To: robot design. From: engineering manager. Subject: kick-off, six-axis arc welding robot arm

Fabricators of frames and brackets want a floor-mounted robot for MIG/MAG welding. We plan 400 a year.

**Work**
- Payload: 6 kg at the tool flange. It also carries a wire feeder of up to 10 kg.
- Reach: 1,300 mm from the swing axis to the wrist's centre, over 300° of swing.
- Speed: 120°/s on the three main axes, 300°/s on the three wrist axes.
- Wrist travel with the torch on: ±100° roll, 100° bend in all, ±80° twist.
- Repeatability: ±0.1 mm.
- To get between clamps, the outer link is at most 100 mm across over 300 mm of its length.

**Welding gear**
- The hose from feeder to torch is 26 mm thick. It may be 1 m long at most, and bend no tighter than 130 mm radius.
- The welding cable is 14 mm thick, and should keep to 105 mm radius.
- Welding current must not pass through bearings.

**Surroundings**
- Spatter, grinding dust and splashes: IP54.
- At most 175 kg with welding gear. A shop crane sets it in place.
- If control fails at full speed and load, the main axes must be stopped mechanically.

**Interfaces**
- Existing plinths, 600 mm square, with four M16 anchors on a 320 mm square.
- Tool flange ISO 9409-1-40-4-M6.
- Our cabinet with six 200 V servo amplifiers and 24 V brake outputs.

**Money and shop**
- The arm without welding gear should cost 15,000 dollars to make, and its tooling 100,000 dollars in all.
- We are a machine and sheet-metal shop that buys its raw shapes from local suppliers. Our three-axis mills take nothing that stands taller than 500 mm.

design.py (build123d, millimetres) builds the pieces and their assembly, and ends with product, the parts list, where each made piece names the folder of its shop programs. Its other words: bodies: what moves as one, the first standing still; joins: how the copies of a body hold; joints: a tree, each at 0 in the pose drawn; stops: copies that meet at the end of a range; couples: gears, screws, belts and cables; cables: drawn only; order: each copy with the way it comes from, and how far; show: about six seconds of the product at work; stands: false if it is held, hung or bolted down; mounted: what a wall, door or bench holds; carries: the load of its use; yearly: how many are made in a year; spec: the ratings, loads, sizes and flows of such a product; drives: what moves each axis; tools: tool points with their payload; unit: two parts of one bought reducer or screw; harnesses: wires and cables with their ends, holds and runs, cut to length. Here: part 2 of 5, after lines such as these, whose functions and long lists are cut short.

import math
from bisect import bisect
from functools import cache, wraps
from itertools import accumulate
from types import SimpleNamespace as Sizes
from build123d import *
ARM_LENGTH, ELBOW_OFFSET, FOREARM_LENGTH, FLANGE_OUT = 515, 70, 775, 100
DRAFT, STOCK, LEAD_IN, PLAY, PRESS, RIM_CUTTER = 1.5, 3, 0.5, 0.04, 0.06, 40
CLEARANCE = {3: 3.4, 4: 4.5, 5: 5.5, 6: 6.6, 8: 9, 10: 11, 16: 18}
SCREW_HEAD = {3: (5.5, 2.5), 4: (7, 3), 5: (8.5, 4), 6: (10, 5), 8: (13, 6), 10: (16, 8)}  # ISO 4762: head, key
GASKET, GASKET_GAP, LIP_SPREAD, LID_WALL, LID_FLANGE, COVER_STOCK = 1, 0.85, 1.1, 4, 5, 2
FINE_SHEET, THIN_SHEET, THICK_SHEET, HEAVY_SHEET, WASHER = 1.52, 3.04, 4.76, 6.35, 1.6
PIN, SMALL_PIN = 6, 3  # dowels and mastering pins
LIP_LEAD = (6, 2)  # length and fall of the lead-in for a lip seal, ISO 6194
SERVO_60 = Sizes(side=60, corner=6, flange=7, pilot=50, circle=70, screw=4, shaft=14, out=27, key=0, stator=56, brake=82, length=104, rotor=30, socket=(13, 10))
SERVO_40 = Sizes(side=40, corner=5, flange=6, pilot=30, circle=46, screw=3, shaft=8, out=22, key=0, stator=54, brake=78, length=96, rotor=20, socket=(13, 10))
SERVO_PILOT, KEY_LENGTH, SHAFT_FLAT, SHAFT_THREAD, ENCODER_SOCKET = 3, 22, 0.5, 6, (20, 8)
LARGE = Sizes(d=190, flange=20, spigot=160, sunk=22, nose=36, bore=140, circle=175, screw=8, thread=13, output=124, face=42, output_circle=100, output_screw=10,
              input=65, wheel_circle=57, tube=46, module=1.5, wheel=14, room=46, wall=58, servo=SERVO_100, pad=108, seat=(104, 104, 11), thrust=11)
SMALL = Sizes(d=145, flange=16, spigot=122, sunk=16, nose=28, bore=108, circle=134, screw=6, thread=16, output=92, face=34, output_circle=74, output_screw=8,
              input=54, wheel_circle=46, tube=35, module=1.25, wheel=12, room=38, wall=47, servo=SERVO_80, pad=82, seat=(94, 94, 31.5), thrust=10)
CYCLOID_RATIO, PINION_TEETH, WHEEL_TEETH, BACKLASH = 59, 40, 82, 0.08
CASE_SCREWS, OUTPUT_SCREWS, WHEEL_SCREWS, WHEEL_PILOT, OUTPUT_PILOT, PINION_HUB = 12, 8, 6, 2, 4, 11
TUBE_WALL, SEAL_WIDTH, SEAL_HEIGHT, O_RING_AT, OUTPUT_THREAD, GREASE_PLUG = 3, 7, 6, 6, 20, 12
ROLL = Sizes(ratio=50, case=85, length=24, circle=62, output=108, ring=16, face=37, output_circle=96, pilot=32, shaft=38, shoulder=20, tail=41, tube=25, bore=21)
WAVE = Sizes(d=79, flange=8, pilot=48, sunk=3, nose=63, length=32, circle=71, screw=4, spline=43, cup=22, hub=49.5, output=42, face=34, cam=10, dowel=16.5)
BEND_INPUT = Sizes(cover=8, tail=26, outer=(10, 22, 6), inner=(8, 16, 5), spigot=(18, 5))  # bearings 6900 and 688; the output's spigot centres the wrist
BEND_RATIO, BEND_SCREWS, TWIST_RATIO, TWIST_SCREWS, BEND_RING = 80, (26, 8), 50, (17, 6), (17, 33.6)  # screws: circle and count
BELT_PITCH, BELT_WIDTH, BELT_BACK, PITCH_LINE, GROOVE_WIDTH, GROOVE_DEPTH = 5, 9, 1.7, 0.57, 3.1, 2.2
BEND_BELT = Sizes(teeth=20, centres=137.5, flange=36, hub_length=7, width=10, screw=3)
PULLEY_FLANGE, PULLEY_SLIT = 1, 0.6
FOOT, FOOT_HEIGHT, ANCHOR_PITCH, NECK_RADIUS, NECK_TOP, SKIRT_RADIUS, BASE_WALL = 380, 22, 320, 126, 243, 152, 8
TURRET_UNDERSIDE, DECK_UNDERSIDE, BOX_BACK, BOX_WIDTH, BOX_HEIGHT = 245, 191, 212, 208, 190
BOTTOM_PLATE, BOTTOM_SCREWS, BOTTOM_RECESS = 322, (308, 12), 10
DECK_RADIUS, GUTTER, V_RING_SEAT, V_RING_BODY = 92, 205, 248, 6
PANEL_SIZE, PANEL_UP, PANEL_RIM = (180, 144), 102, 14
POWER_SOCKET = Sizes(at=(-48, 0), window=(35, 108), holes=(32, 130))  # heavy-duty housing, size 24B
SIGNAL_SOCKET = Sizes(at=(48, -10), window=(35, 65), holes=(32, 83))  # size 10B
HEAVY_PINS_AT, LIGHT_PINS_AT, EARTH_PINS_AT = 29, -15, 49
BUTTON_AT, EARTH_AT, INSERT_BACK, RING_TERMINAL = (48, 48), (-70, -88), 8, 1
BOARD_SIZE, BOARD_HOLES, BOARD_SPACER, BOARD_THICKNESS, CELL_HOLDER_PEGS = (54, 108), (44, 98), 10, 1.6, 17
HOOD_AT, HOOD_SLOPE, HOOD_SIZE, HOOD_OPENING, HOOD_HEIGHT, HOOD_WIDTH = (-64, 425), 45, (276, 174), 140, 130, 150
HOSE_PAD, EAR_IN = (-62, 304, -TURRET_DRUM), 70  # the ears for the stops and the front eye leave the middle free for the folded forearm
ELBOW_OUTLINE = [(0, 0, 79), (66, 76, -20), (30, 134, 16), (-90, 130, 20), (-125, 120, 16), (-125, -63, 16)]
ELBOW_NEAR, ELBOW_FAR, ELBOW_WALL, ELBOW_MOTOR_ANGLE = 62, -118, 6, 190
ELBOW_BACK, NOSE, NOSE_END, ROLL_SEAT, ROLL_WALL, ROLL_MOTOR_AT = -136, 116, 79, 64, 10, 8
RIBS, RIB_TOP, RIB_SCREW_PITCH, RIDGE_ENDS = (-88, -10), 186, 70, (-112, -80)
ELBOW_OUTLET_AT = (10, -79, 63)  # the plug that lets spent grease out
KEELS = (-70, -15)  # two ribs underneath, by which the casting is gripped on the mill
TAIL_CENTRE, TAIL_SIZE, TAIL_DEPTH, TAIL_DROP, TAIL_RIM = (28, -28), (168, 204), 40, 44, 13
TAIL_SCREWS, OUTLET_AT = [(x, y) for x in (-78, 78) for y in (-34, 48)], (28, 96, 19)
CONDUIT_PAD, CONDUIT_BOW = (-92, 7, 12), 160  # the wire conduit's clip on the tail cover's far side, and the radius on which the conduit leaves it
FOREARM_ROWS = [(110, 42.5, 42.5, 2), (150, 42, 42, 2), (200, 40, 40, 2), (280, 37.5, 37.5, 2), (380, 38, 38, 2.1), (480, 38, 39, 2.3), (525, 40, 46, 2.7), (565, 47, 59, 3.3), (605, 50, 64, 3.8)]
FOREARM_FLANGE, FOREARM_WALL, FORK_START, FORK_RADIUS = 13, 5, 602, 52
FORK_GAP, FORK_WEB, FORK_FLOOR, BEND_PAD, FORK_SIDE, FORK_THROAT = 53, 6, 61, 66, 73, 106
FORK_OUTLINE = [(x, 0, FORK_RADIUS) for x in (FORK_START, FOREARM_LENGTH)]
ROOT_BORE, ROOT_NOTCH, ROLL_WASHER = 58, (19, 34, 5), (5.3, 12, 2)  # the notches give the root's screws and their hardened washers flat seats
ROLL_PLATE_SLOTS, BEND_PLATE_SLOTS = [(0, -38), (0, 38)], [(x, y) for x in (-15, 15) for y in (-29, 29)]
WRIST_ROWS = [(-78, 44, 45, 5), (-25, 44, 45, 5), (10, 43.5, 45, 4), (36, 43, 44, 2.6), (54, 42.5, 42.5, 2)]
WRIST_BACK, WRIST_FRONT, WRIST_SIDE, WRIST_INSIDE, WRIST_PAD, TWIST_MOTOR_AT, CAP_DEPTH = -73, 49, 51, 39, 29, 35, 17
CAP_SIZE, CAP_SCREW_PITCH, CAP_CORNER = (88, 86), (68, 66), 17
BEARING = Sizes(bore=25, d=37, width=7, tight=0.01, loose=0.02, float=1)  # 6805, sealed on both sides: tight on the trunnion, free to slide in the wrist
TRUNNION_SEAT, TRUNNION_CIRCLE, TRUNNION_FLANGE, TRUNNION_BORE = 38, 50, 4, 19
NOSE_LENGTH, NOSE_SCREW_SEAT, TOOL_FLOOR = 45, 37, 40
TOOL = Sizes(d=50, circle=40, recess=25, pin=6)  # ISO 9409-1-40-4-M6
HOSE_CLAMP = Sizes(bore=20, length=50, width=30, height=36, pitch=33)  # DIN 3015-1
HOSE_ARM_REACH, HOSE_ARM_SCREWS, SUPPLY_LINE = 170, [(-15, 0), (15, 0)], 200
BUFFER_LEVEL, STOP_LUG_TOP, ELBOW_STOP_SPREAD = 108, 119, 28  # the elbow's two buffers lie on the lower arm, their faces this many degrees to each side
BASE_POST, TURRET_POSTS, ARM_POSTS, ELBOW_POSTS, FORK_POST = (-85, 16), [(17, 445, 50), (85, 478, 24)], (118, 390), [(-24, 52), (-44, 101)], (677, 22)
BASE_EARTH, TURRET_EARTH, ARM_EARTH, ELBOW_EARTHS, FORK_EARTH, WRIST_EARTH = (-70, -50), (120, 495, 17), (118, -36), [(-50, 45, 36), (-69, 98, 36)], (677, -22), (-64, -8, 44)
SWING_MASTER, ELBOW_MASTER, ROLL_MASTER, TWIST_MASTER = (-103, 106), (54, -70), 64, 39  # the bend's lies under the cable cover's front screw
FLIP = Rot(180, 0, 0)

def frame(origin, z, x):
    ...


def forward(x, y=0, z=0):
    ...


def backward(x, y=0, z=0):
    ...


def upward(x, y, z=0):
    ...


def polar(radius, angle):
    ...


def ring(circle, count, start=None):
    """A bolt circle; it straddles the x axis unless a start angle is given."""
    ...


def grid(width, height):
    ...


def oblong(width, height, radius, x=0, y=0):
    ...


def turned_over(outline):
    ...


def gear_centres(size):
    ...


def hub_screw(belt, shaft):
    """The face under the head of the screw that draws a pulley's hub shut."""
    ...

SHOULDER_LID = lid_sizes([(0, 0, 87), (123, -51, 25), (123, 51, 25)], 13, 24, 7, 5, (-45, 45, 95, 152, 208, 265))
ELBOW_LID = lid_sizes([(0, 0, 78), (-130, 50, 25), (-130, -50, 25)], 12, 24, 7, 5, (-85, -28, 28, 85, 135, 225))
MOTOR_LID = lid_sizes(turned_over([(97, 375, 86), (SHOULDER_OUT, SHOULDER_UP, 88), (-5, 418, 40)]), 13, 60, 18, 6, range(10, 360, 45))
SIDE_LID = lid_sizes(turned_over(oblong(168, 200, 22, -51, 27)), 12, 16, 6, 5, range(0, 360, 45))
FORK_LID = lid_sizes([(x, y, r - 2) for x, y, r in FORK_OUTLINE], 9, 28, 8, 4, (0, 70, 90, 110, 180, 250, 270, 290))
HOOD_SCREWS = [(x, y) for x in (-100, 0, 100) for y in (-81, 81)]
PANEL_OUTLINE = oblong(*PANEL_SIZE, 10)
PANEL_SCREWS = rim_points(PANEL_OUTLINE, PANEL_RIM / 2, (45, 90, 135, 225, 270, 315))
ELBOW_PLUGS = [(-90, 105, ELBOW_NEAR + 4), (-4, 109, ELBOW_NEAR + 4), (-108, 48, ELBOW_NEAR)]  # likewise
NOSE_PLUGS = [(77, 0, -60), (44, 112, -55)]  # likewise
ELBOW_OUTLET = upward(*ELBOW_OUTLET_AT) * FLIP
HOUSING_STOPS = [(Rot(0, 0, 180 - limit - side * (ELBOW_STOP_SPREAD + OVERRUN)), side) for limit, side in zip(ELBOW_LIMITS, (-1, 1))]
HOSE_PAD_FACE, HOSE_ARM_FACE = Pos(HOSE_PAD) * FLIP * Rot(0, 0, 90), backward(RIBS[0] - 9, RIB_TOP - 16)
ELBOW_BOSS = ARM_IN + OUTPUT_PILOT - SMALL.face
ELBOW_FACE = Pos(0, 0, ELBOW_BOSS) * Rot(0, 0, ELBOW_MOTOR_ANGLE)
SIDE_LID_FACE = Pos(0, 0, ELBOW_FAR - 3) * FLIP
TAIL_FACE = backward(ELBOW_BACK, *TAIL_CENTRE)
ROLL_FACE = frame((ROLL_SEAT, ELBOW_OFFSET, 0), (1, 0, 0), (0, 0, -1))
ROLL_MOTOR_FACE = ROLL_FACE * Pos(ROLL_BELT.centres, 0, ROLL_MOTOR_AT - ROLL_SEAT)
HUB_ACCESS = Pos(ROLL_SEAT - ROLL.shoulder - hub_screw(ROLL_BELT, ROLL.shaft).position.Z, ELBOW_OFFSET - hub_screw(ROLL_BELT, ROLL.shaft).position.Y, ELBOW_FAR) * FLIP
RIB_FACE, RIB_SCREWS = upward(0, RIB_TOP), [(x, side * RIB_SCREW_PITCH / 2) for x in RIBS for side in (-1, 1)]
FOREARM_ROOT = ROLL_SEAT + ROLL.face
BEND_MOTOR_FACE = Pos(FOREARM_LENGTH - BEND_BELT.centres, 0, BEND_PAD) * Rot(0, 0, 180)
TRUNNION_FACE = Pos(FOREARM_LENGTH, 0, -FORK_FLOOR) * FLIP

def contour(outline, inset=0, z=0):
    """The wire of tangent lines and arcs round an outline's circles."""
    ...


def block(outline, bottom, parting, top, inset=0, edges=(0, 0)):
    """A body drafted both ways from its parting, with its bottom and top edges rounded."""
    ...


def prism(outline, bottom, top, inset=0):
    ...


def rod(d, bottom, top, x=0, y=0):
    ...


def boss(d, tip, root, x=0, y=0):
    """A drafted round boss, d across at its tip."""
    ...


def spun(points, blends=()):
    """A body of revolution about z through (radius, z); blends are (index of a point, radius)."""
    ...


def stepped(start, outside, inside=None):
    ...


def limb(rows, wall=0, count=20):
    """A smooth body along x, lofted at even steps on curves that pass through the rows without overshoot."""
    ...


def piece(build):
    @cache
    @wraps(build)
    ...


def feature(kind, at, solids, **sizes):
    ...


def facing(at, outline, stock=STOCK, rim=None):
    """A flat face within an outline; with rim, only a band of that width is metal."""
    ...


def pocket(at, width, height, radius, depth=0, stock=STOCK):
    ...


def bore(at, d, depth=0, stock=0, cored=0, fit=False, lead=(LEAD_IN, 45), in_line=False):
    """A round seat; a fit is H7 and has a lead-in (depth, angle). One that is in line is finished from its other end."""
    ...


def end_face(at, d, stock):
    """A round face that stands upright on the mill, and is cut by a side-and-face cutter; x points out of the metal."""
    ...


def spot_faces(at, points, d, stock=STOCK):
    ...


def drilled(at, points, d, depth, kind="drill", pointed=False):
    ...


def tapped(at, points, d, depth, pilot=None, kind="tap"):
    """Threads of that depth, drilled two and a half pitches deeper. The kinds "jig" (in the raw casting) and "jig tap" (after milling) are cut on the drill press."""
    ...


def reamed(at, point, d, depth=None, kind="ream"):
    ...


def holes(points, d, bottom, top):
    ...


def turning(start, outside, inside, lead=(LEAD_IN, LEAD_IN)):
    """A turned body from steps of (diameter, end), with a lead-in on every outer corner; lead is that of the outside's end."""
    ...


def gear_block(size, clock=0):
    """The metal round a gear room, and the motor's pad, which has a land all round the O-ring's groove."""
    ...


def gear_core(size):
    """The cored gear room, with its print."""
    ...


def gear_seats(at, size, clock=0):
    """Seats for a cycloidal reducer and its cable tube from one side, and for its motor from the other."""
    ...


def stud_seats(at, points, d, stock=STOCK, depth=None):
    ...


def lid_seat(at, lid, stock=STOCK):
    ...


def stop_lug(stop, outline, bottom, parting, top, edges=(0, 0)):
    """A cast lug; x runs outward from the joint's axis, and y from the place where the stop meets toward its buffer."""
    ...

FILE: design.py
@cache
def elbow_housing_skin():
    with BuildPart() as skin:
        add(block(ELBOW_OUTLINE, ELBOW_FAR, 0, ELBOW_NEAR, edges=(6, 8)))
        add(block([(0, 0, 75), (*polar(gear_centres(SMALL), ELBOW_MOTOR_ANGLE), 38)], 40, 40, ELBOW_BOSS - 1, -1))
        add(boss(SMALL.d + 1, ELBOW_BOSS + STOCK, ELBOW_NEAR))
        for stop, parting in zip(HOUSING_STOPS, (0, ELBOW_NEAR - 4)):
            face = -4 + (STOP_LUG_TOP - 23 - parting) * math.tan(math.radians(DRAFT))
            add(stop_lug(stop, [(101, face - 1, 5), (72, face, 4), (60, -40, 4), (78, -46, 4), (100, -20, 6)], parting - 8, parting, STOP_LUG_TOP, (2, 2)))
        add(forward(0, ELBOW_OFFSET) * spun([(0, 30), (NOSE / 2, 30), (NOSE / 2 - 1, NOSE_END + 1), (0, NOSE_END + 4)]))
        add([block(oblong(24, 60, 6, x, RIB_TOP - 27), -56, 0, 52, edges=(3, 3)) for x in RIBS])
        add(SIDE_LID_FACE * block(SIDE_LID.outline, -8, -8, STOCK, -0.5))
        add([block(oblong(16, 34, 5, x, -84), -60, 0, 52, edges=(3, 3)) for x in KEELS])
        add(block(oblong(28, 20, 6, ELBOW_OUTLET_AT[0], ELBOW_OUTLET_AT[1] + 8), 0, 0, ELBOW_OUTLET_AT[2] + 13, edges=(0, 3)))
        for end, (_, y) in zip(RIDGE_ENDS, TAIL_SCREWS):
            add(block([(x, TAIL_CENTRE[0] + y, 6) for x in (ELBOW_BACK + 2, end)], 50, 50, ELBOW_NEAR + 5, edges=(0, 4)))
        add([boss(18, z, ELBOW_NEAR - 2, x, y) for x, y, z in ELBOW_PLUGS[:2]])
        add(block([(*(0.7 * v for v in ELBOW_MASTER), 11), (*ELBOW_MASTER, 10)], EAR_IN, EAR_IN, ELBOW_BOSS - 2))
        add(block(oblong(42, 20, 5, NOSE_END - 22, ELBOW_OFFSET), -ROLL_MASTER - 9, -40, -40, edges=(3, 0)))
    return skin.part


@cache
def elbow_ear_core():
    """It fills the room behind the mastering ear."""
    return block(oblong(56, 70, 6, ELBOW_MASTER[0], ELBOW_MASTER[1] - 9), -20, 0, EAR_IN) - elbow_housing_skin()


@cache
def elbow_housing_core():
    with BuildPart() as core:
        add(block(ELBOW_OUTLINE, ELBOW_FAR + ELBOW_WALL + 2, 0, ELBOW_NEAR - ELBOW_WALL, ELBOW_WALL, edges=(3, 3)))
        add(TAIL_FACE * prism(oblong(260, 260, 5), -12, 10), mode=Mode.SUBTRACT)
        add(ROLL_FACE * rod(NOSE - 6, -ROLL_WALL - STOCK, 20), mode=Mode.SUBTRACT)
        add(ROLL_FACE * rod(ROLL.case + 5, -40, -ROLL_WALL - STOCK))
        add([ELBOW_FACE * solid for solid in gear_block(SMALL, -ELBOW_MOTOR_ANGLE)], mode=Mode.SUBTRACT)
        add([ROLL_MOTOR_FACE * boss(14, THICK_SHEET - 5, 73, *p) for p in ROLL_PLATE_SLOTS], mode=Mode.SUBTRACT)
        add(boss(20, ELBOW_BOSS - SMALL.wall - STOCK, ELBOW_NEAR, *ELBOW_POSTS[1]), mode=Mode.SUBTRACT)
        add([boss(15, z - STOCK, ELBOW_NEAR, x, y) for x, y, z in ELBOW_EARTHS], mode=Mode.SUBTRACT)
        add([at * boss(16, -10, 0) for at in (Pos(ELBOW_PLUGS[2]), *(forward(*p) for p in NOSE_PLUGS))], mode=Mode.SUBTRACT)
        add([ELBOW_FACE * solid for solid in gear_core(SMALL)])
        add(ROLL_FACE * spun([(0, -20), (ROLL.shaft / 2, -20), (ROLL.shaft / 2, STOCK), (39, STOCK), (39, 45), (0, 48)]))
        (y, z), (width, height) = TAIL_CENTRE, (side - 2 * TAIL_RIM for side in TAIL_SIZE)
        add(block(oblong(62, height + 4, 5, ELBOW_BACK - 14, y), z - width / 2, 0, z + width / 2 - 4))
        add(SIDE_LID_FACE * block(SIDE_LID.outline, -14, -14, 30, SIDE_LID.rim - 1))
    return core.part


@piece
def make_elbow_housing():
    with BuildPart() as housing:
        add(elbow_housing_skin())
        add(elbow_housing_core(), mode=Mode.SUBTRACT)
        bore(ELBOW_FACE, SMALL.d + 4, stock=STOP_LUG_TOP - ELBOW_BOSS, cored=SMALL.spigot - 10)
        gear_seats(ELBOW_FACE, SMALL, -ELBOW_MOTOR_ANGLE)
        lid_seat(SIDE_LID_FACE, SIDE_LID)
        stud_seats(Pos(0, 0, ELBOW_BOSS - SMALL.wall) * FLIP, [(x, -y) for x, y in ELBOW_POSTS], 6)
        for at in ELBOW_EARTHS:
            stud_seats(Pos(at) * FLIP, [(0, 0)], 6)
        reamed(Pos(0, 0, ELBOW_BOSS), ELBOW_MASTER, PIN, ELBOW_BOSS - EAR_IN + 1)
        tapped(ELBOW_OUTLET, [(0, 0)], GREASE_PLUG, 13, 27, "jig")
        for at in (*(Pos(p) for p in ELBOW_PLUGS), *(forward(*p) for p in NOSE_PLUGS)):
            tapped(at, [(0, 0)], 8, 13, kind="jig")
        tapped(HUB_ACCESS, [(0, 0)], 10, 15, kind="jig")
        nose = ROLL_FACE * Pos(0, 0, NOSE_END - ROLL_SEAT)
        bore(nose, NOSE + 2, stock=25, cored=70)
        bore(nose, ROLL.case, NOSE_END - ROLL_SEAT, cored=ROLL.shaft, fit=True)
        bore(ROLL_FACE, ROLL.shaft + 6, ROLL_WALL + STOCK + 1, cored=ROLL.shaft)
        drilled(ROLL_FACE, ring(ROLL.circle, 8), CLEARANCE[5], ROLL_WALL + STOCK + 1)
        reamed(ROLL_FACE, (ROLL.circle / 2, 0), PIN)
        reamed(nose, (ROLL_MASTER, 0), PIN, 12)
        facing(TAIL_FACE, oblong(*TAIL_SIZE, 16), stock=5, rim=TAIL_RIM)
        spot_faces(ROLL_FACE * Pos(0, 0, -ROLL_WALL) * FLIP, ring(ROLL.circle, 8), 17)
        plate = ROLL_MOTOR_FACE * Pos(0, 0, THICK_SHEET) * FLIP
        spot_faces(plate, ROLL_PLATE_SLOTS, 17, 5)
        tapped(plate, ROLL_PLATE_SLOTS, 5, 13)
        tapped(TAIL_FACE, TAIL_SCREWS, 5, 10)
        pocket(HOSE_ARM_FACE, 136, HOSE_CLAMP.width + 6, 10)
        tapped(HOSE_ARM_FACE, HOSE_ARM_SCREWS, 8, 24)
        facing(RIB_FACE, oblong(110, 112, 5, sum(RIBS) / 2), 6)
        tapped(RIB_FACE, RIB_SCREWS, 8, 19)
    return housing.part


@cache
def forearm_skin():
    radius = ROLL.output / 2
    with BuildPart() as skin:
        add(limb(FOREARM_ROWS, count=28))
        add(forward(FOREARM_ROOT) * spun([(0, -4), (radius, -2), (radius, FOREARM_FLANGE + 1), (44, FOREARM_FLANGE + 14), (38, 53), (0, 53)], [(2, 3), (3, 30)]))
        add(block(FORK_OUTLINE, -FORK_SIDE - STOCK, 0, FORK_SIDE + STOCK))
        add(block(oblong(14, 13, 4, FOREARM_ROOT + 12), -ROLL_MASTER - 8, -30, -30, edges=(2, 0)))
    return skin.part


@cache
def forearm_core():
    motor, web = FOREARM_LENGTH - BEND_BELT.centres, FORK_GAP + FORK_WEB
    with BuildPart() as core:
        tray = block(FORK_LID.outline, web, web, FORK_SIDE + 28, FORK_LID.rim - 0.5) - boss(WAVE.d + 10, FORK_FLOOR + 2, FORK_GAP, FOREARM_LENGTH)
        add(tray - block(oblong(44, 69, 4, motor), FORK_GAP, FORK_GAP, BEND_PAD + 2))
        add(FLIP * tray - [boss(20, -FORK_FLOOR - 2, -FORK_GAP, *p) for p in (FORK_POST, FORK_EARTH)])
        add(prism(oblong(82, 47, 6, motor - 17), -FORK_SIDE, FORK_SIDE))
        add(block(oblong(76, 92, 10, motor - 12), -FORK_GAP, 0, FORK_GAP, edges=(4, 4)))
        add(limb([(x, high, min(wide, FORK_GAP + 3), n) for x, high, wide, n in FOREARM_ROWS[1:]], FOREARM_WALL, 28))
        add(forward(FOREARM_ROOT) * spun([(0, -34), (10, -32), (10, 17), (ROOT_BORE / 2, 17), (ROOT_BORE / 2, 37), (36, 50), (0, 50)]))
    return core.part


@cache
def fork_core():
    """The gap between the cheeks."""
    return block(oblong(196, 160, 8, FOREARM_LENGTH - FORK_THROAT + 98), -FORK_GAP, 0, FORK_GAP, edges=(5, 5))


@piece
def make_forearm():
    with BuildPart() as forearm:
        add(forearm_skin())
        add([forearm_core(), fork_core()], mode=Mode.SUBTRACT)
        root, root_screws, (length, width, corner), room = backward(FOREARM_ROOT), ring(ROLL.output_circle, 8), ROOT_NOTCH, ROLL_WASHER[1] / 2 + 0.3
        end_face(Pos(FOREARM_ROOT, 0) * Rot(0, 0, 180), ROLL.output, 4)
        reamed(root, (0, 0), ROLL.tube, 19, "jig ream")
        drilled(root, root_screws, CLEARANCE[5], FOREARM_FLANGE + 1, "jig drill")
        reamed(root, (ROLL.output_circle / 2, 0), PIN, kind="jig ream")
        reamed(root, (-ROLL_MASTER, 0), PIN, 21, "jig ream")
        for side in (Location(), FLIP):
            lid_seat(side * Pos(0, 0, FORK_SIDE), FORK_LID, 5)
            bore(side * Pos(FOREARM_LENGTH, 0, FORK_FLOOR), WAVE.d + 1, stock=2)
            for y, z in root_screws[:4]:
                pocket(side * Pos(FOREARM_ROOT + FOREARM_FLANGE + length / 2, y + math.copysign(width / 2 - corner - room, y), z - room), *ROOT_NOTCH, stock=ROLL.output / 2 + room - z)
        cheek = Pos(FOREARM_LENGTH, 0, FORK_FLOOR)
        bore(cheek, WAVE.nose, 9, fit=True)
        tapped(cheek, ring(WAVE.circle, 8), WAVE.screw, 10)
        reamed(cheek, (-WAVE.circle / 2, 0), SMALL_PIN, 9)
        pocket(BEND_MOTOR_FACE, 58, 73, 5, stock=2)
        tapped(BEND_MOTOR_FACE, BEND_PLATE_SLOTS, 4, 9)
        bore(TRUNNION_FACE, TRUNNION_SEAT, 9, fit=True, in_line=True)
        tapped(TRUNNION_FACE, ring(TRUNNION_CIRCLE, 4), 4, 10)
        for at in (FORK_POST, FORK_EARTH):
            spot_faces(Pos(*at, -FORK_FLOOR) * FLIP, [(0, 0)], 24, 2)
            tapped(Pos(*at, -FORK_FLOOR) * FLIP, [(0, 0)], 4, 10)
        reamed(FLIP * Pos(0, 0, FORK_SIDE), FORK_LID.screws[0], SMALL_PIN, FORK_SIDE - FORK_GAP + 1)
    return forearm.part


@cache
def wrist_body_skin():
    with BuildPart() as skin:
        add(limb(WRIST_ROWS, count=12))
        add(block(oblong(WRIST_FRONT - WRIST_BACK + 2 * STOCK, 120, 5, (WRIST_FRONT + WRIST_BACK) / 2), -50, 0, 50), mode=Mode.INTERSECT)
        add([boss(WAVE.nose + 13, WRIST_SIDE + 2, 10), boss(BEARING.d + 17, -WRIST_SIDE - 2, -10)])
    return skin.part


@cache
def wrist_body_core():
    with BuildPart() as core:
        rooms = [(WRIST_BACK - 5, 78, 2 * WRIST_INSIDE, 28), (-10, 78, 2 * WRIST_INSIDE, 24), (TWIST_MOTOR_AT - 2, 66, 68, 24)]
        add(Solid.make_loft([forward(x) * contour(oblong(*sizes)) for x, *sizes in rooms], ruled=True))
        add(boss(WAVE.nose + 11, WRIST_PAD - 2, WRIST_SIDE), mode=Mode.SUBTRACT)
        add(block(oblong(30, 82, 3, WRIST_BACK - 19), -WRIST_INSIDE - 3, 0, WRIST_INSIDE + 3))
        add(forward(TWIST_MOTOR_AT) * spun([(0, -6), (12, -6), (12, 39), (0, 41)]))
    return core.part


@piece
def make_wrist_body():
    with BuildPart() as body:
        add(wrist_body_skin())
        add(wrist_body_core(), mode=Mode.SUBTRACT)
        near, far, front, back = Pos(0, 0, WRIST_SIDE), FLIP * Pos(0, 0, WRIST_SIDE), forward(WRIST_FRONT), backward(WRIST_BACK)
        for face in (near, far, front, back):
            facing(face, oblong(90, 90, 20), 4)
        seat = Pos(0, 0, FORK_FLOOR + WAVE.flange - WAVE.face)
        bore(near, WAVE.nose + 2, WRIST_SIDE - seat.position.Z)
        bore(seat, BEND_INPUT.spigot[0], 9, fit=True, in_line=True)
        drilled(seat, ring(*BEND_SCREWS), CLEARANCE[4], 9)
        reamed(seat, (-WAVE.dowel, 0), SMALL_PIN, 9)
        bore(far, BEARING.d + BEARING.loose, BEARING.width + BEARING.float, fit=True)
        bore(far * Pos(0, 0, -BEARING.width - BEARING.float), BEARING.d - 2.5, 10)
        spot_faces(Pos(0, 0, WRIST_PAD) * FLIP, [(0, 0)], BEND_RING[1] + 0.4, 2)
        reamed(far, (FORK_LID.screws[0][0] - FOREARM_LENGTH, 0), SMALL_PIN, 14)
        spot_faces(Pos(WRIST_EARTH), [(0, 0)], 9)
        tapped(Pos(WRIST_EARTH), [(0, 0)], 4, 9)
        bore(front, WAVE.pilot, WAVE.sunk + 1, fit=True)
        bore(front * Pos(0, 0, -WAVE.sunk - 1), SERVO_40.pilot, 13, fit=True)
        tapped(front, ring(WAVE.circle, 8), WAVE.screw, 9.5)
        reamed(front, (-WAVE.circle / 2, 0), SMALL_PIN)
        pocket(backward(TWIST_MOTOR_AT), SERVO_40.side + 8, SERVO_40.side + 8, 10, stock=2)
        tapped(backward(TWIST_MOTOR_AT), ring(SERVO_40.circle, 4), 3, 11)
        tapped(back, grid(*CAP_SCREW_PITCH), 3, 8)
    return body.part


# ---------------------------------------------------------------- cast covers and their gaskets

def lid_casting(lid):
    """The skin of a flanged, raised cover, and the room within it."""
    with BuildPart() as skin:
        add(block(lid.outline, -COVER_STOCK, -COVER_STOCK, LID_FLANGE + 1.5, edges=(0, 2)))
        add(block(lid.outline, 0, 0, lid.height, lid.rim, edges=(0, lid.edge)))
        flange = skin.faces().filter_by(Plane.XY).sort_by(Axis.Z)[1]
        fillet(flange.inner_wires()[0].edges(), 2)
    return skin.part, block(lid.outline, -3, -3, lid.height - LID_WALL, lid.rim + LID_WALL, edges=(0, lid.edge - LID_WALL))


def cover(casting, outline, rim, screws, screw, stock=STOCK):
    """A cover faced on its rim, with spot-faced screw holes."""
    skin, room = casting
    with BuildPart() as faced:
        add(skin)
        add(room, mode=Mode.SUBTRACT)
        facing(FLIP, turned_over(outline), COVER_STOCK, rim)
        spot_faces(Pos(0, 0, LID_FLANGE), screws, SCREW_HEAD[screw][0] + 1.5, stock)
        drilled(FLIP, [(x, -y) for x, y in screws], CLEARANCE[screw], LID_FLANGE + 2)
    return faced.part


def lid_cover(lid):
    return cover(lid_casting(lid), lid.outline, lid.rim, lid.screws, lid.screw)


@piece
def make_shoulder_cover():
    return lid_cover(SHOULDER_LID)


@piece
def make_elbow_cover():
    return lid_cover(ELBOW_LID)


@piece
def make_motor_cover():
    return lid_cover(MOTOR_LID)


@piece
def make_side_cover():
    return lid_cover(SIDE_LID)


@piece
def make_fork_cover():
    return lid_cover(FORK_LID)


def roof(inset, bottom):
    """The hood's body: an upright back and a level top, joined by a round ridge."""
    ridge = 35
    with BuildPart() as body:
        rise = HOOD_HEIGHT - ridge * math.sqrt(2)
        extrude(Plane.XZ * Face(contour([(-rise - 60, -60, ridge), (rise + 60, -60, ridge), (0, rise, ridge)], inset)), HOOD_WIDTH, both=True)
        add(block(oblong(500, HOOD_WIDTH + 6, 20), -120, -120, HOOD_HEIGHT, inset), mode=Mode.INTERSECT)
        sides = body.faces().sort_by(Axis.Y)
        fillet(sides[0].edges() + sides[-1].edges(), 18 - inset)
        split(bisect_by=Plane.XY.offset(bottom))
    return body.part


@cache
def hood_casting():
    with BuildPart() as skin:
        add(block(oblong(*HOOD_SIZE, 20), -COVER_STOCK, -COVER_STOCK, LID_FLANGE + 1.5, edges=(0, 2)))
        add(roof(0, 0))
    return skin.part, roof(LID_WALL + 0.5, -3)


@piece
def make_hood():
    return cover(hood_casting(), oblong(*HOOD_SIZE, 20), 16, HOOD_SCREWS, 5)


def tail_body(inset, bottom):
    """The tail cover's body, whose top falls away to the rear."""
    (width, height), top = TAIL_SIZE, TAIL_DEPTH - inset
    with BuildPart() as body:
        loft([Face(contour(oblong(width, height - inset / 2, 24, 0, -inset / 4), inset, bottom)),
              Face(contour(oblong(width - 3, height - TAIL_DROP - 1.5, 24, 0, 0.75 - TAIL_DROP / 2), inset, top))], ruled=True)
        fillet(body.faces().sort_by(Axis.Z)[-1].edges(), 17 - inset)
    return body.part


@cache
def tail_cover_casting():
    x, y, z = OUTLET_AT
    with BuildPart() as room:
        add(tail_body(LID_WALL + 1, -3))
        add([boss(19, -4, TAIL_DEPTH, *p) for p in TAIL_SCREWS], mode=Mode.SUBTRACT)
        add(block(oblong(20, 36, 4, x, y - 25), -3, -3, z + 10))
    with BuildPart() as skin:
        add(tail_body(0, -COVER_STOCK))
        add(block(oblong(30, 40, 4, x, y - 18), 0, 0, z + 15, edges=(0, 2)))
        add(block(oblong(14, 18, 3, CONDUIT_PAD[0] + 4.5, CONDUIT_PAD[1]), -COVER_STOCK, -COVER_STOCK, CONDUIT_PAD[2] + 9, edges=(0, 2)))
    return skin.part, room.part


@piece
def make_tail_cover():
    skin, room = tail_cover_casting()
    with BuildPart() as tail:
        add(skin)
        add(room, mode=Mode.SUBTRACT)
        facing(FLIP, oblong(*TAIL_SIZE, 24), COVER_STOCK, TAIL_RIM)
        for x, y in TAIL_SCREWS:
            pocket(Pos(x + math.copysign(6, x), y, LID_FLANGE), 23, 11, 5, stock=TAIL_DEPTH - LID_FLANGE)
        pocket(Pos(CONDUIT_PAD[0] - 6, CONDUIT_PAD[1], -0.5), 12, 32, 5, stock=CONDUIT_PAD[2] + 10)
        tapped(backward(*CONDUIT_PAD), [(0, 0)], 6, 17, kind="jig tap")
        drilled(FLIP, [(x, -y) for x, y in TAIL_SCREWS], CLEARANCE[5], LID_FLANGE + 2)
        spot_faces(upward(*OUTLET_AT), [(0, 0)], 22)
        tapped(upward(*OUTLET_AT), [(0, 0)], 16, 12)
    return tail.part


@cache
def wrist_cap_casting():
    return block(oblong(*CAP_SIZE, CAP_CORNER), -COVER_STOCK, -COVER_STOCK, CAP_DEPTH, edges=(0, 5)), block(oblong(*CAP_SIZE, 34), -3, -3, CAP_DEPTH - 5, 7, edges=(0, 3))


@piece
def make_wrist_cap():
    return cover(wrist_cap_casting(), oblong(*CAP_SIZE, CAP_CORNER), 12, grid(*CAP_SCREW_PITCH), 3, CAP_DEPTH - LID_FLANGE)


def gasket(outline, opening, screws, screw):
    with BuildPart() as sheet:
        with BuildSketch():
            add(Face(contour(outline), [opening]))
            with Locations(screws):
                Circle(CLEARANCE[screw] / 2, mode=Mode.SUBTRACT)
        extrude(amount=GASKET)
    return sheet.part


def lid_gasket(lid):
    return gasket(lid.outline, contour(lid.outline, lid.rim), lid.screws, lid.screw)


def make_shoulder_gasket():
    return lid_gasket(SHOULDER_LID)


def make_elbow_gasket():
    return lid_gasket(ELBOW_LID)


def make_motor_gasket():
    return lid_gasket(MOTOR_LID)


def make_side_gasket():
    return lid_gasket(SIDE_LID)


def make_fork_gasket():
    return lid_gasket(FORK_LID)


def make_hood_gasket():
    return gasket(oblong(*HOOD_SIZE, 20), contour(oblong(*HOOD_SIZE, 20), 16), HOOD_SCREWS, 5)


def make_tail_gasket():
    return gasket(oblong(*TAIL_SIZE, 24), contour(oblong(*TAIL_SIZE, 24), TAIL_RIM), TAIL_SCREWS, 5)

def make_panel_gasket():
    return gasket(PANEL_OUTLINE, contour(oblong(*PANEL_SIZE, 22), PANEL_RIM), PANEL_SCREWS, 5)


def flat_ring(inside, outside, thickness, screws, screw):
    with BuildPart() as sheet:
        with BuildSketch():
            Circle(outside / 2)
            Circle(inside / 2, mode=Mode.SUBTRACT)
            with Locations(screws):
                Circle(CLEARANCE[screw] / 2, mode=Mode.SUBTRACT)
        extrude(amount=thickness)
    return sheet.part


def make_bottom_gasket():
    return flat_ring(2 * BOTTOM_SCREWS[0] - BOTTOM_PLATE, BOTTOM_PLATE, GASKET, ring(*BOTTOM_SCREWS), 5)


def make_cap_gasket():
    return gasket(oblong(*CAP_SIZE, CAP_CORNER), contour(oblong(*CAP_SIZE, 32), 6), grid(*CAP_SCREW_PITCH), 3)


# ---------------------------------------------------------------- bought drive units

def socket_places(servo):
    """Mouths of the power socket on the brake and of the signal socket on the encoder."""
    return [frame((servo.side / 2 + 1, 0, -z), (1, 0, 0), (0, 1, 0)) for z in ((servo.stator + servo.brake) / 2, (servo.brake + servo.length) / 2)]


def servo_shell(servo, front, back, room, socket=None, mouth=ENCODER_SOCKET):
    """A length of the motor's square body, fluted at its corners for the screws."""
    flute = SCREW_HEAD[servo.screw][0] + 2.5
    with BuildPart() as shell:
        add(prism(oblong(servo.side, servo.side, servo.corner), -back, -front))
        add([prism(oblong(2 * flute, 2 * flute, flute / 2, *p), -back, -max(front, servo.flange)) for p in ring(servo.circle + flute * math.sqrt(2), 4)], mode=Mode.SUBTRACT)
        if socket:
            add(socket * prism(oblong(*mouth, 1), -1, 0))
            add(socket * prism(oblong(*mouth, 1.5), -4, 0, 1), mode=Mode.SUBTRACT)
        else:
            add(rod(servo.pilot - PLAY, 0, SERVO_PILOT))
            holes(ring(servo.circle, 4), CLEARANCE[servo.screw], -servo.flange, 0)
        add([rod(room, 4 - back, -max(front, servo.flange + 4)), rod(servo.shaft + 0.1, -min(back, servo.brake), SERVO_PILOT)], mode=Mode.SUBTRACT)
    return shell.part


def make_servo_stator(servo):
    return servo_shell(servo, 0, servo.stator, servo.rotor + 1)


def make_servo_brake(servo):
    return servo_shell(servo, servo.stator, servo.brake, 1.4 * servo.rotor, socket_places(servo)[0], servo.socket)


def make_servo_encoder(servo):
    """One side of the cap has a closed bridge for a cable tie."""
    bridge = frame((0, -servo.side / 2, 6 - servo.length), (0, -1, 0), (1, 0, 0))
    with BuildPart() as cap:
        add(servo_shell(servo, servo.brake, servo.length, 1.4 * servo.rotor, socket_places(servo)[1]))
        add(bridge * prism(oblong(4, 11, 1), 0, 2.5))
        add(bridge * prism(oblong(8, 5, 1), 0, 1.2), mode=Mode.SUBTRACT)
    return cap.part


def key_top(servo):
    return (servo.shaft + servo.key) / 2 - 0.5


def key_place(servo):
    return frame((key_top(servo) - servo.key, 0, servo.out - 1 - KEY_LENGTH / 2), (1, 0, 0), (0, 0, 1))


def make_key(servo):
    """DIN 6885 A."""
    with BuildPart() as key:
        with BuildSketch():
            SlotOverall(KEY_LENGTH, servo.key)
        extrude(amount=servo.key)
    return key.part


def shaft_flat(d, bottom, top):
    return Solid.make_box(d, d, top - bottom, Plane((d / 2 - SHAFT_FLAT, -d / 2, bottom)))


def make_servo_rotor(servo):
    """Shaft with code disc, brake disc and magnets."""
    steps = [(servo.rotor, -servo.brake - 8), (servo.shaft, 6 - servo.brake), (1.3 * servo.rotor, 10 - servo.brake), (servo.shaft, 4.5 - servo.stator),
             (servo.rotor, -servo.flange - 4.5), (servo.shaft, servo.out)]
    with BuildPart() as rotor:
        add(stepped(-servo.brake - 10, steps))
        add(key_place(servo) * make_key(servo) if servo.key else shaft_flat(servo.shaft, 5, servo.out), mode=Mode.SUBTRACT)
        if servo is SERVO_40:
            holes([(0, 0)], 3, servo.out - SHAFT_THREAD, servo.out)
    return rotor.part


def race_width(size):
    return size.sunk / 2 + 1


def race_heights(size):
    return 1 - size.sunk, size.nose - SEAL_HEIGHT - 1 - race_width(size)


def grease_inlet(size):
    """Fresh grease goes in behind the output's seal, and drives the old through bearings, discs and gears to the plug in the housing."""
    return forward(size.spigot / 2 - 1, 0, size.nose - SEAL_HEIGHT - 0.5)


def make_cycloid_case(size):
    spigot = size.spigot - PLAY
    with BuildPart() as case:
        add(stepped(-size.sunk, [(spigot, -O_RING_AT - 1.4), (size.spigot - 3, 1.4 - O_RING_AT), (spigot, 0), (size.d, size.flange), (size.spigot - 2, size.nose)], [(size.bore, size.nose)]))
        holes(ring(size.circle, CASE_SCREWS), CLEARANCE[size.screw], 0, size.flange)
        holes([(-size.circle / 2, 0)], PIN + PLAY, 0, size.flange)
        add(grease_inlet(size) * stepped(-12, [(2, -5), (6, 0)]), mode=Mode.SUBTRACT)
    return case.part


def make_cycloid_output(size):
    # The carrier with its two discs, whose lobes are not drawn
    low, high = race_heights(size)
    middle, hub, disc = (low + race_width(size) + high) / 2, size.output - PLAY, size.bore - 0.2
    with BuildPart() as output:
        add(stepped(low, [(hub, low + race_width(size) + 0.1), (disc, middle - 1), (hub, middle + 1), (disc, high - 0.1), (hub, size.face)],
                    [(size.input + 0.1, low + race_width(size)), (size.input + 8.1, high), (size.input + 0.1, size.nose - 8), (size.tube + 2, size.face - SEAL_HEIGHT), (size.tube + 2 * SEAL_WIDTH, size.face)]))
        holes(ring(size.output_circle, OUTPUT_SCREWS), size.output_screw, size.face - OUTPUT_THREAD, size.face)
        holes([(size.output_circle / 2, 0)], PIN + PLAY, size.face - 8, size.face)
    return output.part


def make_cycloid_input(size):
    end = -size.sunk - 2 - WHEEL_PILOT
    low, high = race_heights(size)
    with BuildPart() as shaft:
        add(stepped(end, [(size.input - PLAY, low + race_width(size) + 0.05), (size.input + 8, high - 0.05), (size.input - PLAY, size.nose - 8.1)], [(size.tube + 3, size.nose - 8.1)]))
        holes(ring(size.wheel_circle, WHEEL_SCREWS), 4, end, end + 12)
    return shaft.part


def make_ring(bore_d, outside, width):
    # A bearing's ring, or a whole main bearing; the balls are not drawn
    with BuildPart() as race:
        add(stepped(0, [(outside, width)], [(bore_d, width)]))
        chamfer(race.edges().filter_by(GeomType.CIRCLE), 0.3)
    return race.part


def make_lip_seal(shaft, outside):
    """Drawn free: the shaft spreads its lip."""
    r, big = shaft / 2 - LIP_SPREAD, outside / 2
    with BuildPart() as seal:
        add(spun([(r, 1), (r + 1, 0), (r + 2, 0), (r + 2.5, 4), (big - 2, 4), (big - 2, 0), (big, 0), (big, SEAL_HEIGHT), (r + 1, SEAL_HEIGHT), (r, 2)]))
    return seal.part


def make_v_ring():
    """Its body is stretched over the neck, and its lip bears on the turret's underside."""
    r, top = V_RING_SEAT / 2 - 0.3, TURRET_UNDERSIDE - NECK_TOP + V_RING_BODY + 0.4
    with BuildPart() as seal:
        add(spun([(r, 0), (r + 4, 0), (r + 6, 3.5), (r + 2, 3.5), (r + 2, 4), (r + 7, top - 1), (r + 6.5, top), (r, 5)]))
    return seal.part


def make_o_ring(inside, cord):
    with BuildPart() as o_ring:
        Torus((inside + cord) / 2, cord / 2)
    return o_ring.part


def make_roll_case():
    with BuildPart() as case:
        add(stepped(0, [(ROLL.case - PLAY, ROLL.length)], [(ROLL.shaft + 0.1, 7), (52, ROLL.length)]))
        holes(ring(ROLL.circle, 8), 5, 0, 12)
        holes([(ROLL.circle / 2, 0)], PIN + PLAY, 0, 8)
    return case.part


def make_roll_output():
    """Flexspline and the outer ring of the crossed roller bearing."""
    with BuildPart() as output:
        add(stepped(ROLL.ring, [(ROLL.output, ROLL.face)], [(ROLL.case + 0.1, ROLL.length + 0.1), (ROLL.shaft + 0.1, ROLL.face - 5), (ROLL.pilot, ROLL.face)]))
        add(stepped(8, [(51, ROLL.length + 1)], [(49, ROLL.length + 1)]))
        holes(ring(ROLL.output_circle, 8), 5, ROLL.face - 14, ROLL.face)
        holes([(-ROLL.output_circle / 2, 0)], PIN + PLAY, ROLL.face - 8, ROLL.face)
    return output.part


def make_roll_generator():
    """The pulley slides up to the shaft's shoulder."""
    end, seat = ROLL.face - 6, ROLL.shaft - PLAY / 2
    with BuildPart() as generator:
        add(stepped(-ROLL.tail, [(seat, -ROLL.shoulder), (ROLL.shaft + 3, -1), (ROLL.shaft, 7.1), (48.5, 17), (ROLL.shaft, end)], [(ROLL.tube + 4, end)]))
        add(shaft_flat(seat, -ROLL.tail, -ROLL.shoulder), mode=Mode.SUBTRACT)
    return generator.part


def wave_case(back, opening):
    with BuildPart() as case:
        add(stepped(-back, [(WAVE.pilot - PLAY, 0), (WAVE.d, WAVE.flange), (WAVE.nose - PLAY, 2 * WAVE.flange), (WAVE.nose - 1, WAVE.length)],
                    [*opening, (WAVE.spline + 0.1, WAVE.cup), (WAVE.hub + 0.1, WAVE.length)]))
        holes(ring(WAVE.circle, 8), CLEARANCE[WAVE.screw], 0, WAVE.flange)
        holes([(-WAVE.circle / 2, 0)], SMALL_PIN + PLAY, 0, WAVE.flange)
    return case.part


def make_bend_case():
    _, d, width = BEND_INPUT.outer
    return wave_case(BEND_INPUT.cover, [(d - 4, -width), (d, 0)])


def make_twist_case():
    return wave_case(WAVE.sunk, [(WAVE.spline - 1.5, 0)])


def wave_output(screws):
    with BuildPart() as output:
        add(stepped(0.6, [(WAVE.spline, WAVE.cup + 0.1), (WAVE.hub, WAVE.length - 0.5), (WAVE.output - PLAY, WAVE.face)], [(WAVE.spline - 2, WAVE.cup + 1), (0, WAVE.face)]))
        holes(ring(*screws), 4, WAVE.face - 8, WAVE.face)
        holes([(-WAVE.dowel, 0)], SMALL_PIN + PLAY, WAVE.face - 5, WAVE.face)
    return output.part


def make_bend_output():
    (_, d, width), (spigot_d, length) = BEND_INPUT.inner, BEND_INPUT.spigot
    with BuildPart() as output:
        add([wave_output(BEND_SCREWS), rod(spigot_d - PLAY / 2, WAVE.face, WAVE.face + length)])
        holes([(0, 0)], d, WAVE.cup, WAVE.cup + 1 + width)
    return output.part


def make_twist_output():
    return wave_output(TWIST_SCREWS)


def make_bend_generator():
    (outer, *_), (inner, _, width), shoulder = BEND_INPUT.outer, BEND_INPUT.inner, -BEND_INPUT.cover - 1
    with BuildPart() as generator:
        add(stepped(-BEND_INPUT.tail, [(SERVO_40.shaft, shoulder), (outer - 0.1, 0.1), (outer + 2, 1), (WAVE.spline - 2.2, WAVE.cam), (outer, WAVE.cup + 0.9), (inner - 0.1, WAVE.cup + width)]))
        add(shaft_flat(SERVO_40.shaft, -BEND_INPUT.tail, shoulder), mode=Mode.SUBTRACT)
    return generator.part


def make_twist_generator():
    """It slips over the flat of the motor's shaft, and a screw draws it against the shaft's end."""
    end = TWIST_MOTOR_AT + SERVO_40.out - WRIST_FRONT
    with BuildPart() as generator:
        add(stepped(-WAVE.sunk, [(20, 1), (WAVE.spline - 2.2, WAVE.cam)], [(CLEARANCE[3], WAVE.cam)]))
        add(rod(SERVO_40.shaft + 0.02, -WAVE.sunk, end) - shaft_flat(SERVO_40.shaft + 0.02, -WAVE.sunk, end), mode=Mode.SUBTRACT)
    return generator.part


# ---------------------------------------------------------------- made drive parts

def gear_outline(module, teeth):
    """Involute teeth of 20 degrees, one of them on +x."""
    pitch, pressure = module * teeth / 2, math.radians(20)
    base, root, tip = pitch * math.cos(pressure), pitch - 1.25 * module, pitch + module + 0.1

    def half_angle(radius):
        roll = math.acos(min(base / radius, 1))
        return math.degrees((math.pi * module / 2 - BACKLASH) / (2 * pitch) + math.tan(pressure) - pressure - math.tan(roll) + roll)

    edges = []
    for k in range(teeth):
        middle, step = 360 * k / teeth, 360 / teeth
        rising, falling = ([polar(r, middle + side * half_angle(r)) for r in (root, pitch, tip)] for side in (-1, 1))
        edges += [Edge.make_three_point_arc(*rising), Edge.make_line(rising[2], falling[2]), Edge.make_three_point_arc(*falling[::-1]),
                  Edge.make_line(falling[0], polar(root, middle + step - half_angle(root)))]
    return Wire(edges)


def hobbed(module, teeth, bottom, top):
    gaps = Face(Wire.make_circle(module * teeth), [gear_outline(module, teeth)])
    feature("hob", Pos(0, 0, bottom), [Solid.extrude(gaps, (0, 0, top - bottom))], module=module, teeth=teeth, bottom=bottom, top=top)


def wheel(size):
    with BuildPart() as gear:
        turning(0, [(size.module * (WHEEL_TEETH + 2), size.wheel)], [(size.tube + 4, size.wheel - WHEEL_PILOT), (size.input, size.wheel)])
        drilled(FLIP, ring(size.wheel_circle, WHEEL_SCREWS), CLEARANCE[4], size.wheel)
        hobbed(size.module, WHEEL_TEETH, 0, size.wheel)
    return gear.part


def pinion(size):
    servo, top = size.servo, PINION_HUB + size.wheel + 1
    hub = servo.shaft + 18
    with BuildPart() as gear:
        turning(0, [(hub, PINION_HUB), (size.module * (PINION_TEETH + 2), top)], [(servo.shaft, top)])
        tapped(forward(hub / 2, 0, PINION_HUB / 2), [(0, 0)], 5, 12)
        feature("keyway", Location(), [Solid.make_box(key_top(servo) + 0.3, servo.key, top, Plane((0, -servo.key / 2, 0)))], width=servo.key, reach=key_top(servo) + 0.3, length=top)
        hobbed(size.module, PINION_TEETH, PINION_HUB, top)
    return gear.part


def tube_ends(size):
    return -size.wall - 4, size.face + 14


def cable_tube(size):
    """It is pressed into the gear room's floor, and keeps the harness off the input shaft."""
    start, end = tube_ends(size)
    with BuildPart() as tube:
        turning(start, [(size.tube + PRESS, -size.room), (size.tube + 4, 2 - size.room), (size.tube, end)], [(size.tube - 2 * TUBE_WALL, end)], LIP_LEAD)
    return tube.part


@piece
def make_large_wheel():
    return wheel(LARGE)


@piece
def make_small_wheel():
    return wheel(SMALL)


@piece
def make_large_pinion():
    return pinion(LARGE)


@piece
def make_small_pinion():
    return pinion(SMALL)


@piece
def make_large_cable_tube():
    return cable_tube(LARGE)


@piece
def make_small_cable_tube():
    return cable_tube(SMALL)


ROLL_TUBE_ENDS = (-ROLL.tail - 4, ROLL.face + 18)
TRUNNION_ENDS = (WRIST_SIDE - FORK_FLOOR - BEARING.width, TRUNNION_FLANGE)


@piece
def make_roll_cable_tube():
    """It is pressed into the forearm's root, and its collar centres the forearm in the roll unit's output."""
    start, end = ROLL_TUBE_ENDS
    with BuildPart() as tube:
        turning(start, [(ROLL.tube - 0.5, ROLL.face - OUTPUT_PILOT), (ROLL.pilot - PLAY, ROLL.face), (ROLL.tube + PRESS, end)], [(ROLL.bore, end)])
    return tube.part


@cache
def make_cable_bush(d):
    """Its rounded mouth keeps the harness off the tube's edge."""
    r = (d + PRESS) / 2
    with BuildPart() as bush:
        add(spun([(r - 1.5, -9), (r - 0.4, -9), (r, -8), (r, 0), (r + 1.7, 0), (r + 1.7, 3), (r - 1.5, 3)], [(0, 0.8), (5, 0.5), (6, 2.5)]))
    return bush.part


def thrust_ring(size):
    """It spreads the preload of the output screws over the aluminium."""
    return flat_ring(size.output_circle - 2 * size.thrust, size.output_circle + 2 * size.thrust, THICK_SHEET, ring(size.output_circle, OUTPUT_SCREWS), size.output_screw)


def make_shoulder_thrust_ring():
    return thrust_ring(LARGE)


def make_elbow_thrust_ring():
    return thrust_ring(SMALL)


def make_bend_thrust_ring():
    return flat_ring(*BEND_RING, FINE_SHEET, ring(*BEND_SCREWS), 4)


def pulley_radius(belt):
    return belt.teeth * BELT_PITCH / (2 * math.pi) - PITCH_LINE


def make_pulley(belt, shaft):
    """A bought pulley with one flange, a D bore and a slit clamp hub; the two pulleys of a belt face opposite ways."""
    radius, top, hub, neck = pulley_radius(belt), belt.hub_length + belt.width, shaft + 6 * belt.screw, belt.hub_length - PULLEY_FLANGE
    groove = prism([(radius - GROOVE_DEPTH + GROOVE_WIDTH / 2, 0, GROOVE_WIDTH / 2), (radius + 2, 0, 2.2)], belt.hub_length, top)
    with BuildPart() as pulley:
        add(stepped(0, [(hub, neck), (belt.flange, belt.hub_length), (2 * radius, top)]))
        with PolarLocations(0, belt.teeth):
            add(groove, mode=Mode.SUBTRACT)
        add(rod(shaft, 0, top) - shaft_flat(shaft, 0, top), mode=Mode.SUBTRACT)
        with Locations((0, 0, neck)):
            Box(PULLEY_SLIT, hub, neck, align=(Align.CENTER, Align.MIN, Align.MAX), mode=Mode.SUBTRACT)
            Box(hub, hub, PULLEY_SLIT, align=(Align.CENTER, Align.MIN, Align.MAX), mode=Mode.SUBTRACT)
        add(hub_screw(belt, shaft) * stepped(-hub, [(belt.screw, -belt.screw), (CLEARANCE[belt.screw], 0), (SCREW_HEAD[belt.screw][0] + 0.5, hub)]), mode=Mode.SUBTRACT)
    return pulley.part


def make_belt(belt):
    # The belt's back; its teeth are not drawn
    with BuildPart() as loop:
        with BuildSketch():
            with Locations((-belt.centres / 2, 0)):
                SlotCenterToCenter(belt.centres, 2 * (pulley_radius(belt) + BELT_BACK))
                SlotCenterToCenter(belt.centres, 2 * pulley_radius(belt), mode=Mode.SUBTRACT)
        extrude(amount=BELT_WIDTH / 2, both=True)
    return loop.part


def motor_plate(servo, width, height, slots, screw):
    """The slots let the motor be drawn back to tension its belt."""
    with BuildPart() as plate:
        with BuildSketch():
            RectangleRounded(width, height, 6)
            Circle(servo.pilot / 2 + 0.15, mode=Mode.SUBTRACT)
            with Locations(ring(servo.circle, 4)):
                Circle(servo.screw / 2, mode=Mode.SUBTRACT)
            with Locations(slots):
                SlotCenterToCenter(4, CLEARANCE[screw], mode=Mode.SUBTRACT)
        extrude(amount=THICK_SHEET)
    return plate.part


def make_roll_motor_plate():
    return motor_plate(SERVO_60, 62, 90, ROLL_PLATE_SLOTS, 5)


def make_bend_motor_plate():
    return motor_plate(SERVO_40, 50, 69, BEND_PLATE_SLOTS, 4)


@piece
def make_trunnion():
    shoulder = WRIST_SIDE - FORK_FLOOR
    with BuildPart() as trunnion:
        turning(TRUNNION_ENDS[0], [(BEARING.bore + BEARING.tight, shoulder), (BEARING.bore + 3.5, FORK_GAP - FORK_FLOOR), (TRUNNION_SEAT - PLAY, 0), (TRUNNION_CIRCLE + 10, TRUNNION_FLANGE)],
                [(TRUNNION_BORE, TRUNNION_FLANGE)])
        drilled(Pos(0, 0, TRUNNION_FLANGE), ring(TRUNNION_CIRCLE, 4), CLEARANCE[4], TRUNNION_FLANGE + 0.5)
        tapped(Pos(0, 0, TRUNNION_FLANGE), ring(TRUNNION_CIRCLE, 2, 0), 4, TRUNNION_FLANGE + 1.5)  # two screws jack it out
    return trunnion.part


@piece
def make_wrist_nose():
    with BuildPart() as nose:
        turning(0.5, [(WAVE.d + 6, WAVE.length), (WAVE.d + 3, NOSE_LENGTH)], [(WAVE.d + 0.4, WAVE.flange), (WAVE.nose + 0.2, WAVE.length + 0.5), (TOOL.d + 0.6, NOSE_LENGTH)])
        seat = Pos(0, 0, NOSE_SCREW_SEAT)
        spot_faces(seat, ring(WAVE.circle, 8), SCREW_HEAD[WAVE.screw][0] + 0.5, NOSE_LENGTH - NOSE_SCREW_SEAT)
        drilled(seat, ring(WAVE.circle, 8), CLEARANCE[WAVE.screw], NOSE_SCREW_SEAT - WAVE.flange + 0.5)
        reamed(Pos(0, 0, WAVE.flange) * FLIP, (-WAVE.circle / 2, 0), SMALL_PIN + 0.03, 6)
        reamed(upward(0, -(WAVE.d + 3) / 2, TWIST_MASTER) * FLIP, (0, 0), SMALL_PIN, 17)
    return nose.part


@piece
def make_tool_flange():
    top = FLANGE_OUT - WRIST_FRONT
    with BuildPart() as flange:
        turning(WAVE.face - 2, [(TOOL.d, top)], [(WAVE.output, WAVE.face), (9, TOOL_FLOOR), (TOOL.recess, top)])
        drilled(Pos(0, 0, TOOL_FLOOR), ring(*TWIST_SCREWS), CLEARANCE[4], TOOL_FLOOR - WAVE.face + 0.5)
        tapped(Pos(0, 0, top), ring(TOOL.circle, 4), 6, 10)
        reamed(Pos(0, 0, top), (TOOL.circle / 2, 0), TOOL.pin, 6)
        reamed(Pos(0, 0, top), (-WAVE.dowel, 0), SMALL_PIN, top - WAVE.face + 0.5)
        reamed(upward(0, -TOOL.d / 2, TWIST_MASTER) * FLIP, (0, 0), SMALL_PIN)
    return flange.part


# ---------------------------------------------------------------- connector panel and bottom plate

SOCKETS = (POWER_SOCKET, SIGNAL_SOCKET)
SOCKET_SCREWS = [(socket.at[0] + u, socket.at[1] + v) for socket in SOCKETS for u, v in grid(*socket.holes)]


def make_connector_panel():
    with BuildPart() as panel:
        with BuildSketch():
            add(Face(contour(PANEL_OUTLINE)))
            for socket in SOCKETS:
                with Locations(socket.at):
                    RectangleRounded(*socket.window, 2, mode=Mode.SUBTRACT)
        extrude(amount=THICK_SHEET)
        for points, d in ((PANEL_SCREWS, CLEARANCE[5]), (SOCKET_SCREWS, 4), (grid(*BOARD_HOLES), 3), ([BUTTON_AT], 12.3)):
            holes(points, d, 0, THICK_SHEET)
    return panel.part


def make_bottom_plate():
    with BuildPart() as plate:
        with BuildSketch():
            Circle(BOTTOM_PLATE / 2)
            with Locations(ring(*BOTTOM_SCREWS)):
                Circle(CLEARANCE[5] / 2, mode=Mode.SUBTRACT)
        extrude(amount=THIN_SHEET)
    return plate.part


def make_encoder_board():
    with BuildPart() as board:
        with BuildSketch():
            Rectangle(*BOARD_SIZE)
            with Locations(grid(*BOARD_HOLES) + ring(CELL_HOLDER_PEGS, 2)):
                Circle(1.6, mode=Mode.SUBTRACT)
        extrude(amount=BOARD_THICKNESS)
    return board.part


def insert_frame(socket):
    """The frame by whose ends an insert is screwed into its housing"""
    return prism(oblong(socket.window[0] - 4, socket.window[1] + 4, 2), 6, 9)


def make_socket_housing(socket):
    length = socket.holes[1]
    with BuildPart() as housing:
        add([prism(oblong(43, length + 10, 5), 0, 4), prism(oblong(43, length - 10, 5), 4, 28)])
        add([forward(0, side * (length / 2 - 23.5), 18) * rod(7, -26, 26) for side in (-1, 1)])
        add([prism(oblong(*socket.window, 2), 0, 28, 0.5), insert_frame(socket)], mode=Mode.SUBTRACT)
        holes(grid(*socket.holes), CLEARANCE[4], 0, 4)
    return housing.part


def make_socket_insert():
    with BuildPart() as insert:
        add([prism(oblong(*SIGNAL_SOCKET.window, 2), -INSERT_BACK, 24, 0.5), insert_frame(SIGNAL_SOCKET)])
        with Locations((0, 0, 24)):
            with GridLocations(5, 8, 6, 7):
                Hole(1.3, 10)
    return insert.part


def make_power_insert():
    """The robot is the load, so it has the pins; the frame's two earth pins make first and break last."""
    with BuildPart() as insert:
        add([prism(oblong(*POWER_SOCKET.window, 2), -INSERT_BACK, 12, 0.5), insert_frame(POWER_SOCKET)])
        for at, d, pattern in ((HEAVY_PINS_AT, 4, (10, 14.6, 3, 2)), (LIGHT_PINS_AT, 2.5, (6, 7.3, 5, 8))):
            with Locations((0, at, 17)):
                with GridLocations(*pattern):
                    Cylinder(d / 2, 10)
        add([rod(4, 12, 26, 0, y) for y in (-EARTH_PINS_AT, EARTH_PINS_AT)])
    return insert.part


def hexagon(flats, bottom, top):
    return Solid.extrude(Face(Wire.make_polygon([(*p, bottom) for p in ring(flats / math.cos(math.pi / 6), 6)])), (0, 0, top - bottom))


def make_release_button():
    with BuildPart() as button:
        add([stepped(-20, [(10, -8), (12, 0), (15, 5), (9, 8)]), hexagon(16, 0, 2)])
    return button.part


def make_earth_stud():
    with BuildPart() as stud:
        add([rod(6, -8, 14), hexagon(11, 0, 4)])
    return stud.part


def make_feeder_outlet():
    with BuildPart() as outlet:
        add([stepped(-18, [(12, -7), (16, 0), (12, 14)]), hexagon(18, 0, 4)])
    return outlet.part


# ---------------------------------------------------------------- standard parts

@cache
def make_screw(d, length):
    head, key = SCREW_HEAD[d]
    with BuildPart() as screw:
        add(spun([(0, -length), (0.4 * d, -length), (d / 2, 0.1 * d - length), (d / 2, 0), (head / 2, 0), (head / 2, 0.9 * d), (0.45 * head, d), (0, d)]))
        add(hexagon(key, 0.45 * d, d), mode=Mode.SUBTRACT)
    return screw.part


@cache
def make_set_screw(d, length):
    with BuildPart() as screw:
        add(spun([(0, -length), (0.38 * d, -length), (d / 2, 0.12 * d - length), (d / 2, 0), (0, 0)]))
        add(hexagon(d / 2, -d / 2, 0), mode=Mode.SUBTRACT)
    return screw.part
